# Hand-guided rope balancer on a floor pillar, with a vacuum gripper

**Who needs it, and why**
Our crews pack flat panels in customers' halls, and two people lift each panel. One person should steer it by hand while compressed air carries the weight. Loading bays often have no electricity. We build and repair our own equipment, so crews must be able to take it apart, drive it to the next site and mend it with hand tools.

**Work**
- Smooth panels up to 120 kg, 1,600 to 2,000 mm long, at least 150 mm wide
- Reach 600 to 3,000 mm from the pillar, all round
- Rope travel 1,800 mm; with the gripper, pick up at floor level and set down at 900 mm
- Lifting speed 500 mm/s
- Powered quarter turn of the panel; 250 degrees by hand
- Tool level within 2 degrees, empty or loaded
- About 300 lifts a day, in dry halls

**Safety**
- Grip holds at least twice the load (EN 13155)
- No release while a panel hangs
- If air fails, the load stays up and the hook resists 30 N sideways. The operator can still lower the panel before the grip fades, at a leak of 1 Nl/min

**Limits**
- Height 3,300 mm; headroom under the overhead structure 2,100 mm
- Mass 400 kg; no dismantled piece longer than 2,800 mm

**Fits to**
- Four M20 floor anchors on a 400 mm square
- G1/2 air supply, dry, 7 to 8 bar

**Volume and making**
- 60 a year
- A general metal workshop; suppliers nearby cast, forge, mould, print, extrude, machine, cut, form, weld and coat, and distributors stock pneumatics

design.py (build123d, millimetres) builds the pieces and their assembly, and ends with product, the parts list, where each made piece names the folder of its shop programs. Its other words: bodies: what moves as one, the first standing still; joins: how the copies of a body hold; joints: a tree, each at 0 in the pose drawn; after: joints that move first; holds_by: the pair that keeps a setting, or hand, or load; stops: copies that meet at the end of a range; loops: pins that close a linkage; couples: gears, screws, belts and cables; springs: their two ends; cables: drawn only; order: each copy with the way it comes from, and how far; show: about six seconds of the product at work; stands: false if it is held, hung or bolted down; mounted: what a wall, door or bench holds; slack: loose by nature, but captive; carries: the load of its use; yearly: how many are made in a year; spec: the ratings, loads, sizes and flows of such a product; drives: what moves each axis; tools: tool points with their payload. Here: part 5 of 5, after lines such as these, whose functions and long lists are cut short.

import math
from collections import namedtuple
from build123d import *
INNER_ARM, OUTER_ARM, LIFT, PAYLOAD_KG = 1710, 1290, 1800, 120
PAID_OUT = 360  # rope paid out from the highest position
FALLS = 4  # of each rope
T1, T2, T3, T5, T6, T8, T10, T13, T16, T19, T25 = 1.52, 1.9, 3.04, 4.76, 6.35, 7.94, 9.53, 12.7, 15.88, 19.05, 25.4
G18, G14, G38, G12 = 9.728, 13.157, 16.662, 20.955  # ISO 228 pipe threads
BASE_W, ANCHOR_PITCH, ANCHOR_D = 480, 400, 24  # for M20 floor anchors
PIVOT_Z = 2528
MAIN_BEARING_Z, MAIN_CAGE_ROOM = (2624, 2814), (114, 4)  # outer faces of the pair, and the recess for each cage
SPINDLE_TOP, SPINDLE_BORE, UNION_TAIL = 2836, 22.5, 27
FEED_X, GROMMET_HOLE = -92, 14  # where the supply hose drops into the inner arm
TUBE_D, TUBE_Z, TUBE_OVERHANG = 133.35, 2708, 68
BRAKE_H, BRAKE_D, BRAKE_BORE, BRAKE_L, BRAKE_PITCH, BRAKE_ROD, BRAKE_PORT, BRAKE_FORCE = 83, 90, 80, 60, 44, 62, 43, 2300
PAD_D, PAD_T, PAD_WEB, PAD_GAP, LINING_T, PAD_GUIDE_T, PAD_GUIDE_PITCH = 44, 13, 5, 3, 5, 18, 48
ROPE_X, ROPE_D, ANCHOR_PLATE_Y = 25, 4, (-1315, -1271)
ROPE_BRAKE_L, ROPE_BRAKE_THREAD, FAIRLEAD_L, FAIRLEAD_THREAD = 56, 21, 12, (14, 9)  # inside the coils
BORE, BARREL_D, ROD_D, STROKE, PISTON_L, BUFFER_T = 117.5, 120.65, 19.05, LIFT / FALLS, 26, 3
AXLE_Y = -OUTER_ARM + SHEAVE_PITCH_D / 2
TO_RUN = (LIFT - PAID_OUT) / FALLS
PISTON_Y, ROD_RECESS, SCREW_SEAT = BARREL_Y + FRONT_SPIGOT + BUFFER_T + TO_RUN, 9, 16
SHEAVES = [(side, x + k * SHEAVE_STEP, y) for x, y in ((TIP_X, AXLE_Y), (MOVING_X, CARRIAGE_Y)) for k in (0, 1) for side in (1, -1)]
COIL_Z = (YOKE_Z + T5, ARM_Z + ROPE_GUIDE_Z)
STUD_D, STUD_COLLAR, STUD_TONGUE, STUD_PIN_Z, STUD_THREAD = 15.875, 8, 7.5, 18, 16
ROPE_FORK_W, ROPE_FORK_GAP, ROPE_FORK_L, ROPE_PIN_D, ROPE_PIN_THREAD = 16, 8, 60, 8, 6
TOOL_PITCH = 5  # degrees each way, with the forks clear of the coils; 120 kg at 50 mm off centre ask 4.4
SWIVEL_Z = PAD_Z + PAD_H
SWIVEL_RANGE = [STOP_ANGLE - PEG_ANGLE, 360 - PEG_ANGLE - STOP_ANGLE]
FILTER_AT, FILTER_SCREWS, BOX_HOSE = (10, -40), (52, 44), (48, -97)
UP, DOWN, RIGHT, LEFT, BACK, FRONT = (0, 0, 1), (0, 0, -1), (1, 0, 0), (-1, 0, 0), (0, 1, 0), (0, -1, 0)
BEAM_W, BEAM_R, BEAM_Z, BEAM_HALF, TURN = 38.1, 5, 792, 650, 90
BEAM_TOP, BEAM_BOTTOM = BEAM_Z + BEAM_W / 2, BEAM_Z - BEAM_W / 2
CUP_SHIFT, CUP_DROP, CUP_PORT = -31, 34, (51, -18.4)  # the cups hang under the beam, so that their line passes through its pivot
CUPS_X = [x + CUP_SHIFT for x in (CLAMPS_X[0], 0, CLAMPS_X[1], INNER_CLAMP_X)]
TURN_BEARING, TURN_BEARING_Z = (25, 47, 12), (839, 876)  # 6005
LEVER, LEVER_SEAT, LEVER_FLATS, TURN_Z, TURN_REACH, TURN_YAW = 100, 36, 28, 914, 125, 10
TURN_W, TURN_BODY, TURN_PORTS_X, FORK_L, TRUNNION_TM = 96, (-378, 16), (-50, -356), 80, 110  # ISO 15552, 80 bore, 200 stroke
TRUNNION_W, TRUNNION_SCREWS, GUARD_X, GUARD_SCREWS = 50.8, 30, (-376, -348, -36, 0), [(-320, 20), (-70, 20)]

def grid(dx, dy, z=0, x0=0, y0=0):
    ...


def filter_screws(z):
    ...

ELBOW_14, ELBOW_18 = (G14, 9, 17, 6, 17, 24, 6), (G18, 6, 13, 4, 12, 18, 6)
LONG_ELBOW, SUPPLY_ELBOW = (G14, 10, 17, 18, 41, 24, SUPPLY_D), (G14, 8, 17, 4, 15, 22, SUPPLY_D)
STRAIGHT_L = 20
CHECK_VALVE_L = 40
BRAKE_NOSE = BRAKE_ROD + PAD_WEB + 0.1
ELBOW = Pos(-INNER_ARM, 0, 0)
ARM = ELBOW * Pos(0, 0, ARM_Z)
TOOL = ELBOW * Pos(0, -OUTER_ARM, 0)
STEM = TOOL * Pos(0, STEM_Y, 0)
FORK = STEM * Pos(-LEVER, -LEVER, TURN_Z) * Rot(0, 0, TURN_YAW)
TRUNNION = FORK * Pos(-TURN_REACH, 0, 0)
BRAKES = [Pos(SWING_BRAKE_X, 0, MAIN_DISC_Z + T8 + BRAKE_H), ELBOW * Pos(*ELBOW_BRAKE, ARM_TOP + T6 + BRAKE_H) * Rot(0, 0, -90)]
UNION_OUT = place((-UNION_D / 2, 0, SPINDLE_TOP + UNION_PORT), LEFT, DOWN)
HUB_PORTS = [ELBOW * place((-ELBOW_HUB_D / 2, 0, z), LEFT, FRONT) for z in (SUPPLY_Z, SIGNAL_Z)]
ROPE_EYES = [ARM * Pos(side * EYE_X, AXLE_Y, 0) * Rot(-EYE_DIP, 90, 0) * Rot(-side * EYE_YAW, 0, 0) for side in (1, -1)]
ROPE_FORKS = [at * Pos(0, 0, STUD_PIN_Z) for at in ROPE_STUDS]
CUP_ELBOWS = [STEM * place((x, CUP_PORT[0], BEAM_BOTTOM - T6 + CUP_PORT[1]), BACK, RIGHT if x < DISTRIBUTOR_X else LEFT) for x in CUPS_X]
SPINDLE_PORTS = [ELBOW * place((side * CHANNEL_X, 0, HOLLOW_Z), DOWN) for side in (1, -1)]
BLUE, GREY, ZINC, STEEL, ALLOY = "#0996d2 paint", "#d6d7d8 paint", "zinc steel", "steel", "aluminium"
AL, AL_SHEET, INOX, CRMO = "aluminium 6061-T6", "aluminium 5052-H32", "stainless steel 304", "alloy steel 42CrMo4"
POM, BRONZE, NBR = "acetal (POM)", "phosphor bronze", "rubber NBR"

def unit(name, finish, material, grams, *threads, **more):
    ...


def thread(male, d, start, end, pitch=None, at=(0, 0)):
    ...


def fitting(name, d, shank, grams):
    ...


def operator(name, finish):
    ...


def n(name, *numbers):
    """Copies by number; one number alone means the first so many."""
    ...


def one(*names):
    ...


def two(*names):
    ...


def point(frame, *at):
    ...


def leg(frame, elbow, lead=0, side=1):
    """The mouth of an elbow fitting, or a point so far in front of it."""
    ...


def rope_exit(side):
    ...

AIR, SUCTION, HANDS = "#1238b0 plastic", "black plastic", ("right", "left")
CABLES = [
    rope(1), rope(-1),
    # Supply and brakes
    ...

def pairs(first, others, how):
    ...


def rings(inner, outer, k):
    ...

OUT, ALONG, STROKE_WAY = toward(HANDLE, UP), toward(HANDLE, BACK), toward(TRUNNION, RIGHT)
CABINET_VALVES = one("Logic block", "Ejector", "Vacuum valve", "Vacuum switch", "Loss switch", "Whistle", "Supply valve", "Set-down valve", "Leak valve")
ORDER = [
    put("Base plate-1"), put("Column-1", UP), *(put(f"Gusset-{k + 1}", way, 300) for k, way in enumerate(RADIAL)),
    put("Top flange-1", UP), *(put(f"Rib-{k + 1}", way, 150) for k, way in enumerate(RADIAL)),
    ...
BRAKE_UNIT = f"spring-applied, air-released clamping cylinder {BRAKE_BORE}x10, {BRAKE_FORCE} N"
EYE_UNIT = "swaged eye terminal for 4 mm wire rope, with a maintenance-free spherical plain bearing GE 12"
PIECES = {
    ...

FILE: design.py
    "Rod seal": unit("low-friction pneumatic U-cup 3/4 x 1 in, NBR, packed with PTFE grease", "black rubber", NBR, 1),
    "Brake lining": unit("moulded brake lining 43x14x5, friction 0.4 on bare steel", "#4a3626 plastic", "phenolic laminate", 13),
    "Elbow shim": unit("shim ring DIN 988 40x50x1, picked to set the preload", STEEL, STEEL, 6),
    "Trunnion bush": unit("flanged PTFE-lined bronze bush ISO 3547, 20x23x21.5", "bronze", BRONZE, 21),
    "Rivet nut": unit("countersunk knurled blind rivet nut M6", ZINC, STEEL, 4, thread(False, 6, -5, -13)),
    "Main cone": unit("tapered roller bearing 32918", STEEL, "bearing steel", 570), "Main cup": unit("tapered roller bearing 32918", STEEL, "bearing steel", 260),
    "Top cone": unit("tapered roller bearing 32016 X", STEEL, "bearing steel", 870), "Top cup": unit("tapered roller bearing 32016 X", STEEL, "bearing steel", 410),
    "Elbow cone": unit("tapered roller bearing 32910", STEEL, "bearing steel", 125), "Elbow cup": unit("tapered roller bearing 32910", STEEL, "bearing steel", 60),
    "Thrust shaft ring": unit("thrust ball bearing 51104", STEEL, "bearing steel", 25),
    "Thrust housing ring": unit("thrust ball bearing 51104", STEEL, "bearing steel", 13),
    "Main seal": unit("shaft lip seal 110x125x12 NBR", "black rubber", "rubber NBR", 45),
    "Elbow seal": unit("shaft lip seal 58x72x8 NBR", "black rubber", "rubber NBR", 18),
    "Main lock nut": unit("self-locking slotted bearing nut KMK 16, M80x2", "blackened steel", STEEL, 500, thread(False, 80, 0, 18, 2)),
    "Guide band": unit("PTFE guide tape 9.7x1.5", "#6b4a2b plastic", "PTFE", 15, flexible=True),
    **{name: unit(f"push-in grommet for a {hole} mm hole in a {wall} mm wall", "black rubber", NBR, 2)
       for name, hole, wall in (("Grommet", GROMMET_HOLE, 6.5), ("Floor grommet", 16, 2), ("Wide grommet", 25, 3), ("Panel grommet", 25, 6))},
    "Service unit": unit("shut-off valve and filter regulator G1/2, 40 micron, 10 bar", "#8d9196 plastic", ALLOY, 750,
                         {**thread(False, G12, 0, 0), "from": [45, 0, 27], "to": [31, 0, 27]}),
    "Check valve": unit("non-return valve G1/2, 10 bar", "chrome", "brass", 130, thread(True, G12, 0, -12), thread(False, G12, CHECK_VALVE_L, CHECK_VALVE_L - 14)),
    **{name: fitting("push-in fitting G1/4, straight", G14, 9, 22) for name in ("Union inlet", "Supply fitting")},
    "Spindle fitting": fitting("push-in fitting G1/8, straight", G18, 6, 14),
    "Union outlet": fitting("long swivel elbow push-in fitting G1/4", G14, LONG_ELBOW[1], 55), "Top plug": fitting("hexagon plug G1/4", G14, 12, 70),
    "Supply elbow": fitting("compact swivel elbow push-in fitting G1/4", G14, SUPPLY_ELBOW[1], 28),
    **{name: fitting("swivel tee push-in fitting G1/8 for 6 mm tube", G18, ELBOW_18[1], 24) for name in ("Brake tee", "Cup tee")},
    "Cup elbow": fitting("swivel elbow push-in fitting G1/8 for 6 mm tube", G18, ELBOW_18[1], 18),
    "Tank elbow": fitting("swivel elbow push-in fitting G1/4 for 6 mm tube", G14, ELBOW_14[1], 30),
    "Distributor": unit("push-in distributor block, four ports for 6 mm tube and one for 4 mm", ALLOY, ALLOY, 60),
    "Hose bush": unit("plain plastic sleeve bush 6x8x5", "black plastic", "PA6", 1),
    "Hose clip": unit("single-sided pipe clip 6 mm, DIN 72571", ZINC, STEEL, 3),
    "Brake cylinder": unit(BRAKE_UNIT, ALLOY, ALLOY, 800, *(thread(False, 6, 0, -14, at=at[:2]) for at in grid(BRAKE_PITCH, BRAKE_PITCH)),
                           *(thread(False, 5, -BRAKE_L, 10 - BRAKE_L, at=at[:2]) for at in grid(PAD_GUIDE_PITCH, PAD_GUIDE_PITCH))),
    "Brake piston": unit(BRAKE_UNIT, "chrome", STEEL, 450, thread(False, 6, -BRAKE_NOSE, 17 - BRAKE_NOSE)),
    "Booster": unit("pilot-operated precision booster regulator G3/8 with a supply take-off and a gauge port, 10 bar", ALLOY, ALLOY, 650),
    "Stop valve": unit("pilot-operated 3/2 valve, normally closed, with silencer, on a through-feed base, 10 bar", ALLOY, ALLOY, 360),
    "Speed valve": unit("one-way flow control valve with lock nut, free into the cylinder, set to 410 Nl/min out of it at 6.5 bar", ALLOY, ALLOY, 150),
    "Blocking valve": unit("pilot-operated 2/2 blocking valve G3/8, normally closed, tight both ways, with a 1.2 mm restrictor in its cylinder-side port, 10 bar",
                           "brass", "brass", 220, thread(True, G38, 0, -10)),
    "Trip valve": unit("adjustable pressure-operated 3/2 valve, normally closed, set to 1 bar", ALLOY, ALLOY, 130),
    "Supply valve": unit("adjustable pressure-operated 3/2 valve, normally closed, set to the loaded pressure and to 5.5 bar at least", ALLOY, ALLOY, 130),
    "Set-down valve": unit("adjustable pressure-window 3/2 valve, open from 1 to 1.7 bar", ALLOY, ALLOY, 130),
    "Leak valve": unit("flow-operated 3/2 valve, normally open, set to 20 Nl/min", ALLOY, ALLOY, 130),
    "Logic block": unit("valve manifold of pneumatic AND, memory, timer and 3/2 elements and a 5/3 exhaust-centre valve, with reducers and throttles, 10 bar",
                        ALLOY, ALLOY, 1300),
    "Regulator": unit("precision pressure regulator 0 to 8 bar", "#8d9196 plastic", ALLOY, 300),
    "Ejector": unit("multi-stage vacuum ejector with silencer, check valve and two vacuum ports, 50 Nl/min, -90 kPa", "#d9dadc plastic", "PA6", 70),
    "Vacuum valve": unit("bistable air-piloted 3/2 vacuum valve with blow-off, 4 mm bore", "#d9dadc plastic", "PA6", 60),
    "Vacuum switch": unit("pneumatic vacuum switch 3/2 with a through port, set to -76 kPa", "black plastic", "PA6", 60),
    "Loss switch": unit("pneumatic vacuum switch 3/2, set to -20 kPa", "black plastic", "PA6", 60),
    "Whistle": unit("pneumatic warning whistle with its own air reservoir and check valve", ALLOY, ALLOY, 150),
    "Filter": unit("air filter G1/4, 5 micron", "#7d8790 plastic", ALLOY, 300,
                   *(thread(False, 4, 0, 12, at=(x - FILTER_AT[0], y - FILTER_AT[1])) for x, y, _ in filter_screws(0))),
    "Rope eye": unit(EYE_UNIT, "stainless steel", INOX, 35), "Eye ball": unit(EYE_UNIT, "chrome", "bearing steel", 8),
    "Rope fork": unit("swageless fork terminal for 4 mm wire rope", "stainless steel", INOX, 65,
                      {**thread(False, ROPE_PIN_THREAD, 0, 0, 0.75), "from": [-ROPE_FORK_GAP / 2, 0, 0], "to": [-ROPE_FORK_W / 2, 0, 0]}),
    "Rope pin": unit("shouldered screw pin 8x12 of the fork terminal", "stainless steel", INOX, 7, thread(True, ROPE_PIN_THREAD, 0, (ROPE_FORK_GAP - ROPE_FORK_W) / 2, 0.75)),
    "Rope brake": unit("two-way overspeed rope gripper for 4 mm wire rope, set to 0.8 m/s, M12x1", ZINC, STEEL, 125, thread(True, 12, 0, -ROPE_BRAKE_THREAD, 1),
                       thread(False, FAIRLEAD_THREAD[0], ROPE_BRAKE_L, ROPE_BRAKE_L - FAIRLEAD_THREAD[1] - 1, 1)),
    "Coiled hose": unit("coiled polyurethane air hose 4x2.5, 3.3 m, 10 bar", AIR, "TPU", 32, flexible=True),
    "Power coil": unit("coiled polyurethane air hose 6x4, 3.1 m, 10 bar", AIR, "TPU", 60, flexible=True),
    "Lift lever": operator("spring-centred three-position lever operator", "black plastic"), "Turn selector": operator("selector operator", "black plastic"),
    "Grip button": operator("push button operator", "#16b81f plastic"), "Release button": operator("push button operator", "#d81414 plastic"),
    "Stop button": operator("latching stop button operator", "#d81414 plastic"), "Vacuum indicator": operator("pneumatic indicator", "chrome"),
    **{name: unit(f"{kind} for 22 mm operators", "black plastic", "PA6", grams, thread(False, 22, 0, -13, 1.5))
       for name, kind, grams in (("Button valve", "3/2 air valve body", 40), ("Twin valve", "pair of 3/2 air valve bodies on one holder", 70),
                                 ("Triple valve", "three 3/2 air valve bodies on one holder", 95), ("Indicator body", "pressure capsule", 25))},
    "Legend plate": unit("self-adhesive legend plate 32x11", "#9a9896 plastic", "ABS", 1),
    "Indicator plate": unit("self-adhesive legend plate 30x40", "#9a9896 plastic", "ABS", 1),
    "Gland": unit("spiral strain-relief gland M16x1.5", "black plastic", "PA6", 16, thread(True, 16, 0, -10, 1.5)),
    "Vent plug": unit("push-in vent plug 16.5 mm", "#9a9896 plastic", "TPE", 2), "Tube plug": unit("ribbed tube plug 1 1/4 in square", "#0996d2 plastic", "LDPE", 6),
    "Suction cup": unit("flat suction cup 125 mm, NBR, 620 N at -60 kPa, G1/4 stud and G1/8 side port", "#0a38a0 rubber", "rubber NBR", 300, thread(True, G14, 0, 6),
                        {**thread(False, G18, 0, 0), "from": [0, *CUP_PORT], "to": [0, CUP_PORT[0] - 8, CUP_PORT[1]]}),
    "Turn cylinder": unit("air cylinder ISO 15552 80x200 with end lock and front trunnion, 10 bar", "#85888b paint", ALLOY, 3300,
                          *(thread(False, 5, side * TURN_W / 2, side * (TURN_W / 2 - 8), at=at) for at in GUARD_SCREWS for side in (1, -1))),
    "Turn rod": unit("air cylinder ISO 15552 80x200 with end lock and front trunnion, 10 bar", "chrome", STEEL, 1500,
                     thread(True, 20, TURN_REACH - FORK_L - 11, TURN_REACH - FORK_L + 29, 1.5)),
    "Fork": unit("rod clevis ISO 8140 M20x1.5", ZINC, STEEL, 560, {**thread(False, 20, 0, 0, 1.5), "from": [-FORK_L, 0, 0], "to": [-40, 0, 0]}),
}
PIECES["Main spindle"]["threads"] = [thread(True, 80, MAIN_BEARING_Z[1] + 3 - PIVOT_Z, SPINDLE_TOP - PIVOT_Z, 2),
                                     thread(False, 24, SPINDLE_TOP - PIVOT_Z, SPINDLE_TOP - PIVOT_Z - UNION_TAIL - 4, 1.5)]
PIECES["Rope stud"]["threads"] = [thread(True, 8, -2.5, -STUD_THREAD)]
PIECES["Fairlead"]["threads"] = [thread(True, FAIRLEAD_THREAD[0], -2, -FAIRLEAD_THREAD[1], 1)]
PIECES["Union stem"]["threads"] = [thread(True, 24, -3, -UNION_TAIL, 1.5)]
PIECES["Pivot shaft"]["threads"] = [thread(True, 16, TURN_BEARING_Z[0] - 3, TURN_BEARING_Z[0] - 26)]

SET_BAR, MOST_BAR = 7.5, 8  # the service unit's setting, and the top of the supply's range
ROD_AREA = math.pi / 4 * (BORE ** 2 - ROD_D ** 2)
LIFT_FORCE = round(SET_BAR * ROD_AREA / 10)
SHEAVE_BODIES = ["right tip sheave", "left tip sheave", "right fixed sheave", "left fixed sheave", "right inner sheave", "left inner sheave", "right outer sheave",
                 "left outer sheave"]

product = {
    "name": "Pillar-mounted pneumatic rope balancer, 120 kg, with vacuum gripper",
    "yearly": 60,
    "pieces": PIECES,
    "bodies": {
        "frame": one("Base plate", "Column"),
        "inner arm": [
            *one("Main hub", "Inner arm", "Elbow hub", "Swing bracket", "Elbow bracket", "Main seal", "Elbow seal", "Union body", "Union outlet", "Union strap"),
            *one("Drain plug", "Dome", "Dome screw", "Supply elbow", "Brake tee", "Hub cap", "Cap O-ring", "Main cup", "Top cup"),
            *two("Elbow cup", "Strap screw", "Hub lug", "Brake cylinder", "Pad guide"),
            *n("Hose guide", 4), *n("Brake screw", 8), *n("Pad guide screw", 8), *n("Grommet", 3), *n("Elbow O-ring", 3)],
        **{f"{name} pad": [f"{piece}-{k}" for piece in ("Brake piston", "Brake pad", "Brake lining", "Pad washer", "Pad screw")]
           for k, name in enumerate(("swing", "elbow"), 1)},
        "outer arm": [
            *one("Outer arm", "Arm floor", "Elbow socket", "Elbow spindle", "Elbow ring", "Elbow shim", "End plate", "Elbow disc", "Housing belly", "Nose cover"),
            *one("Anchor plate", "Rope guide", "Valve pad", "Booster", "Stop valve", "Speed valve", "Blocking valve", "Trip valve", "Supply fitting", "Spindle fitting"),
            *one("Rear plate", "Barrel", "Front cap", "Rod bush", "Rod seal", "Cap seal", "Rear cap", "Rear seal", "Head block", "Tip axle", "Hose duct", "Power coil"),
            *two("Elbow cone", "Housing side", "Rope brake", "Rope brake nut", "Fairlead", "Booster screw", "Sense valve screw", "Tie plate", "Guide bar"),
            *two("Bar screw", "Head screw", "Eye spacer", "Eye ball", "Axle cap", "Axle cap screw", "Duct screw", "Wide grommet"),
            *n("End screw", 3), *n("Spindle screw", 4), *n("Housing screw", 6), *n("Nose screw", 6), *n("Tie rod", 4), *n("Tie nut", 8), *n("Tie screw", 4),
            *n("Stop valve screw", 4), *n("Sheave inner ring", 4), *n("Sheave spacer", 4), *n("Coiled hose", 3)],
        "carriage": [
            *one("Piston", "Piston seal", "Piston O-ring", "Guide band", "Piston rod", "Piston screw", "Carriage block", "Carriage screw", "Guide shoe", "Carriage axle"),
            *two("Shoe screw", "Buffer", "End washer", "Axle screw"), *n("Sheave inner ring", 5, 6, 7, 8), *n("Sheave spacer", 5, 6, 7, 8)],
        **{name: rings("Sheave", "Sheave outer ring", k) for k, name in enumerate(SHEAVE_BODIES, 1)},
        "yoke": [  # it can rock on the cross screw to share the load between the ropes; one body with the swivel pin
            *one("Yoke plate", "Yoke lug", "Swivel pin", "Cross screw", "Cross nut", "Stop collar", "Collar screw", "Stop screw", "Thrust shaft ring"),
            *two("Coil cup", "Rope stud", "Rope lock nut"), *n("Hose bush", 4)],
        **{f"{hand} eye": [f"Rope eye-{k}"] for k, hand in enumerate(HANDS, 1)},
        **{f"{hand} fork": rings("Rope fork", "Rope pin", k) for k, hand in enumerate(HANDS, 1)},
        "tool": [
            *one("Stem", "Thrust housing ring", "Swivel plate", "Swivel bush", "Stop block", "Hanger pad", "Stem foot", "Hanger plate", "Hanger arm", "Hinge barrel"),
            *one("Hinge screw", "Hinge nut", "Valve panel", "Cabinet floor", "Filter", "Cabinet cover", "Reach tube", "Hanger web"), *CABINET_VALVES,
            *one("Tail tube", "Tube plug", "Rear grip plate", "Front grip plate", "Spine", "Lift lever", "Grip button", "Release button", "Stop button"),
            *one("Vacuum indicator", "Turn selector", "Indicator plate", "Pivot shaft", "Foot screw", "Foot nut", "Lever", "Lever collar", "Pivot spacer"),
            *one("Pivot washer", "Pivot nut", "Triple valve", "Twin valve", "Indicator body", "Tank arm", "Tank", "Tank boss", "Tank elbow"),
            *two("Block screw", "Hinge knuckle", "Knuckle screw", "Panel screw", "Rivet nut", "Tank end", "Regulator", "Floor screw", "Filter screw", "Handlebar"),
            *two("Box bar", "Button box", "Box lid", "Gland", "Gland nut", "Vent plug", "Turn inner ring", "Floor grommet", "Panel grommet"),
            *n("Swivel screw", 4), *n("Regulator screw", 4), *n("Ejector screw", 8), *n("Cover screw", 4), *n("Grip screw", 4), *n("Box screw", 4), *n("Box post", 4),
            *n("Logic screw", 10), *n("Clinch nut", 28), *n("Button valve", 3), *n("Legend plate", 6), *n("Wide grommet", 3, 4)],
        "beam": [
            *one("Beam", "Beam hub", "Hub block", "Hub plate", "Counterweight", "Rear weight", "Trim weight", "Upright", "Hose shelf", "Hose fender", "Distributor"),
            *two("Turn outer ring", "Beam end", "Clamp plate", "Cup plate", "Trim screw", "Trunnion block", "Trunnion bush", "Fender screw", "Distributor screw"),
            *n("Hub screw", 4), *n("Hub nut", 4), *n("Clamp screw", 12), *n("Clamp nut", 12), *n("Suction cup", 4), *n("Cup elbow", 3), *n("Hose clip", 4),
            *one("Inner clamp plate", "Inner cup plate", "Cup tee"),
            *n("Clip screw", 4), *n("Trunnion screw", 4)],
        "turn cylinder": one("Turn cylinder", "Cylinder guard") + n("Guard screw", 4),
        "turn rod": one("Turn rod", "Fork nut", "Fork", "Clevis pin") + ["End washer-3", "Axle screw-3"],
    },
    # Screws and plain nuts are set with medium threadlocker, pipe threads with thread sealant
    "joins": [
        # MAG fillet welds; full penetration round the main spindle's foot, preheated and with ground toes; stitched on the housing and the elbow's disc.
        # TIG on the handlebar (309L to the spine) and the boxes
        *pairs("Column-1", one("Base plate", "Top flange") + n("Gusset", 4) + n("Rib", 4), "weld"),
        *pairs("Base plate-1", n("Gusset", 4), "weld"), *pairs("Top flange-1", n("Rib", 4), "weld"),
        *pairs("Main spindle-1", one("Pivot collar", "Pivot flange"), "weld"), *pairs("Pivot flange-1", one("Pivot collar"), "weld"),
        *pairs("Inner arm-1", one("Main hub", "Elbow hub", "Elbow bracket") + n("Hose guide", 4) + n("Hub lug", 2), "weld"),
        *pairs("Main hub-1", one("Swing bracket"), "weld"),
        *pairs("Outer arm-1", one("Arm floor", "Elbow socket", "Elbow disc", "Rear plate", "Anchor plate"), "weld"),
        *pairs("Arm floor-1", one("Elbow socket", "Rear plate", "Valve pad", "Anchor plate"), "weld"),
        *pairs("Yoke plate-1", one("Yoke lug") + n("Coil cup", 2), "weld"),
        *pairs("Stem-1", one("Hanger pad", "Stem foot", "Hanger plate", "Reach tube", "Tail tube", "Tank arm"), "weld"),
        *pairs("Hanger web-1", one("Stem", "Hanger pad"), "weld"),
        *pairs("Tank-1", one("Tank arm", "Tank boss") + n("Tank end", 2), "weld"),
        *pairs("Hanger arm-1", one("Hanger plate", "Hinge barrel"), "weld"), *pairs("Reach tube-1", one("Rear grip plate"), "weld"),
        *pairs("Handlebar-1", one("Spine", "Box bar") + ["Handlebar-2"], "weld"), *pairs("Handlebar-2", ["Spine-1", "Box bar-2"], "weld"),
        *pairs("Button box-1", n("Box post", 2), "weld"), *pairs("Button box-2", n("Box post", 3, 4), "weld"),
        *pairs("Housing belly-1", n("Housing side", 2), "weld"), *pairs("Upright-1", one("Hose shelf"), "weld"),
        *pairs("Beam-1", one("Upright", "Rear weight") + n("Beam end", 2), "weld"),
        # Bearings, bushes and seals
        *pairs("Main spindle-1", one("Main ring", "Main cone"), "press"), *pairs("Main hub-1", one("Main seal", "Main cup", "Top cup"), "press"),
        *pairs("Elbow hub-1", one("Elbow seal") + n("Elbow cup", 2), "press"),
        *pairs("Cap O-ring-1", one("Hub cap", "Elbow hub"), "press"),
        *pairs("Front cap-1", one("Rod bush"), "press"), *pairs("Swivel plate-1", one("Swivel bush"), "press"), *pairs("Beam hub-1", n("Turn outer ring", 2), "press"),
        *([*rings("Trunnion block", "Trunnion bush", k), "press"] for k in (1, 2)),
        *([*rings("Sheave", "Sheave outer ring", k), "snap"] for k in range(1, 9)),
        # Grommets, plugs and nuts in thin walls
        *pairs("Inner arm-1", n("Grommet", 3), "press"), *pairs("Arm floor-1", n("Wide grommet", 2), "press"), *pairs("Stem-1", n("Wide grommet", 3, 4), "press"),
        *pairs("Cabinet floor-1", n("Floor grommet", 2), "press"), *pairs("Valve panel-1", n("Panel grommet", 2) + n("Clinch nut", 26), "press"),
        *pairs("Yoke plate-1", n("Hose bush", 4), "press"), *pairs("Cabinet cover-1", n("Clinch nut", 27, 28), "press"), *pairs("Stem-1", n("Rivet nut", 2), "crimp"),
        *([*rings("Button box", "Vent plug", k), "press"] for k in (1, 2)), *pairs("Tail tube-1", one("Tube plug"), "press"),
        # Retaining compound on the hub, contact adhesive on the buffers, hot-cured adhesive under the linings, and self-adhesive plates
        *([*rings("Brake pad", "Brake lining", k), "glue"] for k in (1, 2)),
        *pairs("Beam hub-1", one("Hub block"), "glue"), *pairs("Piston-1", n("Buffer", 2), "glue"),
        *pairs("Button box-1", n("Legend plate", 4), "glue"), *pairs("Button box-2", n("Legend plate", 5, 6) + one("Indicator plate"), "glue"),
    ],
    "joints": [
        {"name": "swing", "type": "hinge", "on": "frame", "moves": "inner arm", "at": [0, 0, TUBE_Z], "axis": UP},
        # The elbow turns endlessly, so that the hook reaches in to 420 mm from the column. No lock is meant: this wide gripper is turned by hand
        # to pass the column
        {"name": "elbow", "type": "hinge", "on": "inner arm", "moves": "outer arm", "at": point(ELBOW, 0, 0, TUBE_Z), "axis": UP, "after": {"swivel": -90}},
        # The range is the hook's; this gripper meets the floor 730 mm down. It hangs on both ropes
        {"name": "lift", "type": "cord", "on": "outer arm", "moves": "right fork", "at": rope_exit(1), "axis": DOWN, "range": [-PAID_OUT, LIFT - PAID_OUT]},
        # The ropes keep their forks plumb, and the tool pitches on the pins as far as its load takes it
        *({"name": name, "type": "hinge", "on": on, "moves": moves, "at": point(at, 0, 0, 0), "axis": RIGHT, "range": [-TOOL_PITCH, TOOL_PITCH], "holds_by": "load"}
          for (name, on, moves), at in zip((("pitch", "right fork", "yoke"), ("left fork", "yoke", "left fork")), ROPE_FORKS)),
        {"name": "swivel", "type": "hinge", "on": "yoke", "moves": "tool", "at": point(TOOL, 0, 0, SWIVEL_Z), "axis": UP, "range": SWIVEL_RANGE},
        {"name": "beam turn", "type": "hinge", "on": "tool", "moves": "beam", "at": point(STEM, 0, 0, TURN_BEARING_Z[1]), "axis": DOWN, "range": [0, TURN]},
        {"name": "trunnion", "type": "hinge", "on": "beam", "moves": "turn cylinder", "at": point(TRUNNION, 0, 0, 0), "axis": UP},
        {"name": "turn stroke", "type": "slide", "on": "turn cylinder", "moves": "turn rod", "at": point(TRUNNION, 0, 0, 0), "axis": STROKE_WAY},
        {"name": "piston", "type": "slide", "on": "outer arm", "moves": "carriage", "at": point(ARM, 0, PISTON_Y, 0), "axis": FRONT,
         "range": [TO_RUN - STROKE, TO_RUN]},
        *({"name": name, "type": "hinge", "on": "outer arm" if y == AXLE_Y else "carriage", "moves": name, "at": point(ARM, side * (x + 5), y, 0), "axis": RIGHT}
          for name, (side, x, y) in zip(SHEAVE_BODIES, SHEAVES)),
        # Each eye lines up with its rope
        *({"name": f"{hand} eye", "type": "ball", "on": "outer arm", "moves": f"{hand} eye", "at": point(at, 0, 0, 0), "axis": RIGHT, "slack": True}
          for hand, at in zip(HANDS, ROPE_EYES)),
        *({"name": f"{name} brake", "type": "slide", "on": "inner arm", "moves": f"{name} pad", "at": point(at, 0, 0, -40), "axis": DOWN, "range": [0, PAD_GAP]}
          for name, at in zip(("swing", "elbow"), BRAKES)),
    ],
    "stops": [
        *({"joint": "swivel", "at": at, "between": one("Stop screw", "Stop block")} for at in SWIVEL_RANGE),
        {"joint": "piston", "at": TO_RUN, "between": one("Buffer", "Front cap")}, {"joint": "piston", "at": TO_RUN - STROKE, "between": ["Buffer-2", "Rear cap-1"]},
        {"joint": "swing brake", "at": PAD_GAP, "between": one("Brake lining", "Main disc")},
        {"joint": "elbow brake", "at": PAD_GAP, "between": ["Brake lining-2", "Elbow disc-1"]},
    ],
    "loops": [{"between": ["turn rod", "tool"], "at": point(FORK, 0, 0, 0), "axis": UP}],
    # The ropes also turn the sheaves, whose rims run at one to four times the piston's speed
    "couples": [{"follows": "lift", "drive": "piston", "ratio": FALLS, "cable": True}],
    # The coils are hoses, fast to the arm and to the yoke, that carry no load; they close to 310 mm, and the yoke stops at 320 mm
    "springs": [{"copy": copy, "from": ["outer arm", point(TOOL, side * ROPE_X, 0, COIL_Z[1])], "to": ["yoke", point(TOOL, side * ROPE_X, 0, COIL_Z[0])]}
                for copy, side in zip(one("Power coil") + n("Coiled hose", 3), (-1, -1, 1, 1))],
    "drives": [
        # Its brake is the blocking valve in the cylinder's port
        {"joint": "piston", "by": one("Barrel", "Piston"), "rated": LIFT_FORCE, "peak": round(MOST_BAR * ROD_AREA / 10), "speed": 500 / FALLS, "brake": True},
        {"joint": "beam turn", "by": one("Turn cylinder", "Turn rod"), "rated": 110, "peak": 150, "speed": TURN / 4},
        *({"joint": f"{name} brake", "by": rings("Brake cylinder", "Brake piston", k), "rated": BRAKE_FORCE, "peak": BRAKE_FORCE, "speed": 20}
          for k, name in enumerate(("swing", "elbow"), 1)),
    ],
    "tools": [{"on": "Suction cup-2", "at": point(STEM, 0, 0, BEAM_BOTTOM - T6 - CUP_DROP), "payload_kg": PAYLOAD_KG}],
    "cables": CABLES,
    "order": ORDER,
    "show": [
        {"move": {"piston": 690 / FALLS}, "seconds": 1.4},
        {"move": {"piston": 0}, "seconds": 1.4},
        {"move": {"swing": 55, "elbow": -50, "swivel": 40, "beam turn": TURN}, "seconds": 1.5},
        {"move": {"piston": 480 / FALLS}, "seconds": 0.9},
        {"move": {"swing brake": PAD_GAP, "elbow brake": PAD_GAP}, "seconds": 0.2},
        {"move": {"swing brake": 0, "elbow brake": 0}, "seconds": 0.2},
        {"move": {"piston": 0, "swing": 0, "elbow": 0, "swivel": 0, "beam turn": 0}, "seconds": 1.3},
    ],
    "carries": [{"on": one("Beam"), "newtons": round(PAYLOAD_KG * 9.81)}],  # it hangs from the beam by the four cups
    "stands": False,
    "mounted": one("Base plate"),
    "spec": {
        "grams": 290000, "size": [None, None, 2950], "mates": [["Check valve-1", "G1/2"], ["Base plate-1", f"holes {ANCHOR_PITCH}"]],
        "work": [{"drive": "piston", "by": "fluid", "out": "lift", "travel": LIFT, "newtons": round(PAYLOAD_KG * 9.81), "rated": LIFT_FORCE}],
        "loads": [{"in": "Barrel-1", "bar": MOST_BAR}],
        "flows": [
            {"of": "air", "bar": MOST_BAR, "in": [0, 0, SPINDLE_TOP - UNION_TAIL - STRAIGHT_L + 3], "out": leg(UNION_OUT, LONG_ELBOW, -3), "bore": 7},
            *({"of": "air", "bar": MOST_BAR, "in": leg(a, elbow, -3), "out": point(b, 0, 0, STRAIGHT_L - 3), "bore": bore}
              for a, elbow, b, bore in zip(HUB_PORTS, (SUPPLY_ELBOW, ELBOW_18), SPINDLE_PORTS, (6, 3))),
            {"of": "air", "bar": 1, "in": point(STEM, CUPS_X[0], 0, BEAM_BOTTOM - T6 - 24), "out": leg(CUP_ELBOWS[0], ELBOW_18, -3), "bore": 3},  # a vacuum of 0.9 bar
        ],
    },
}
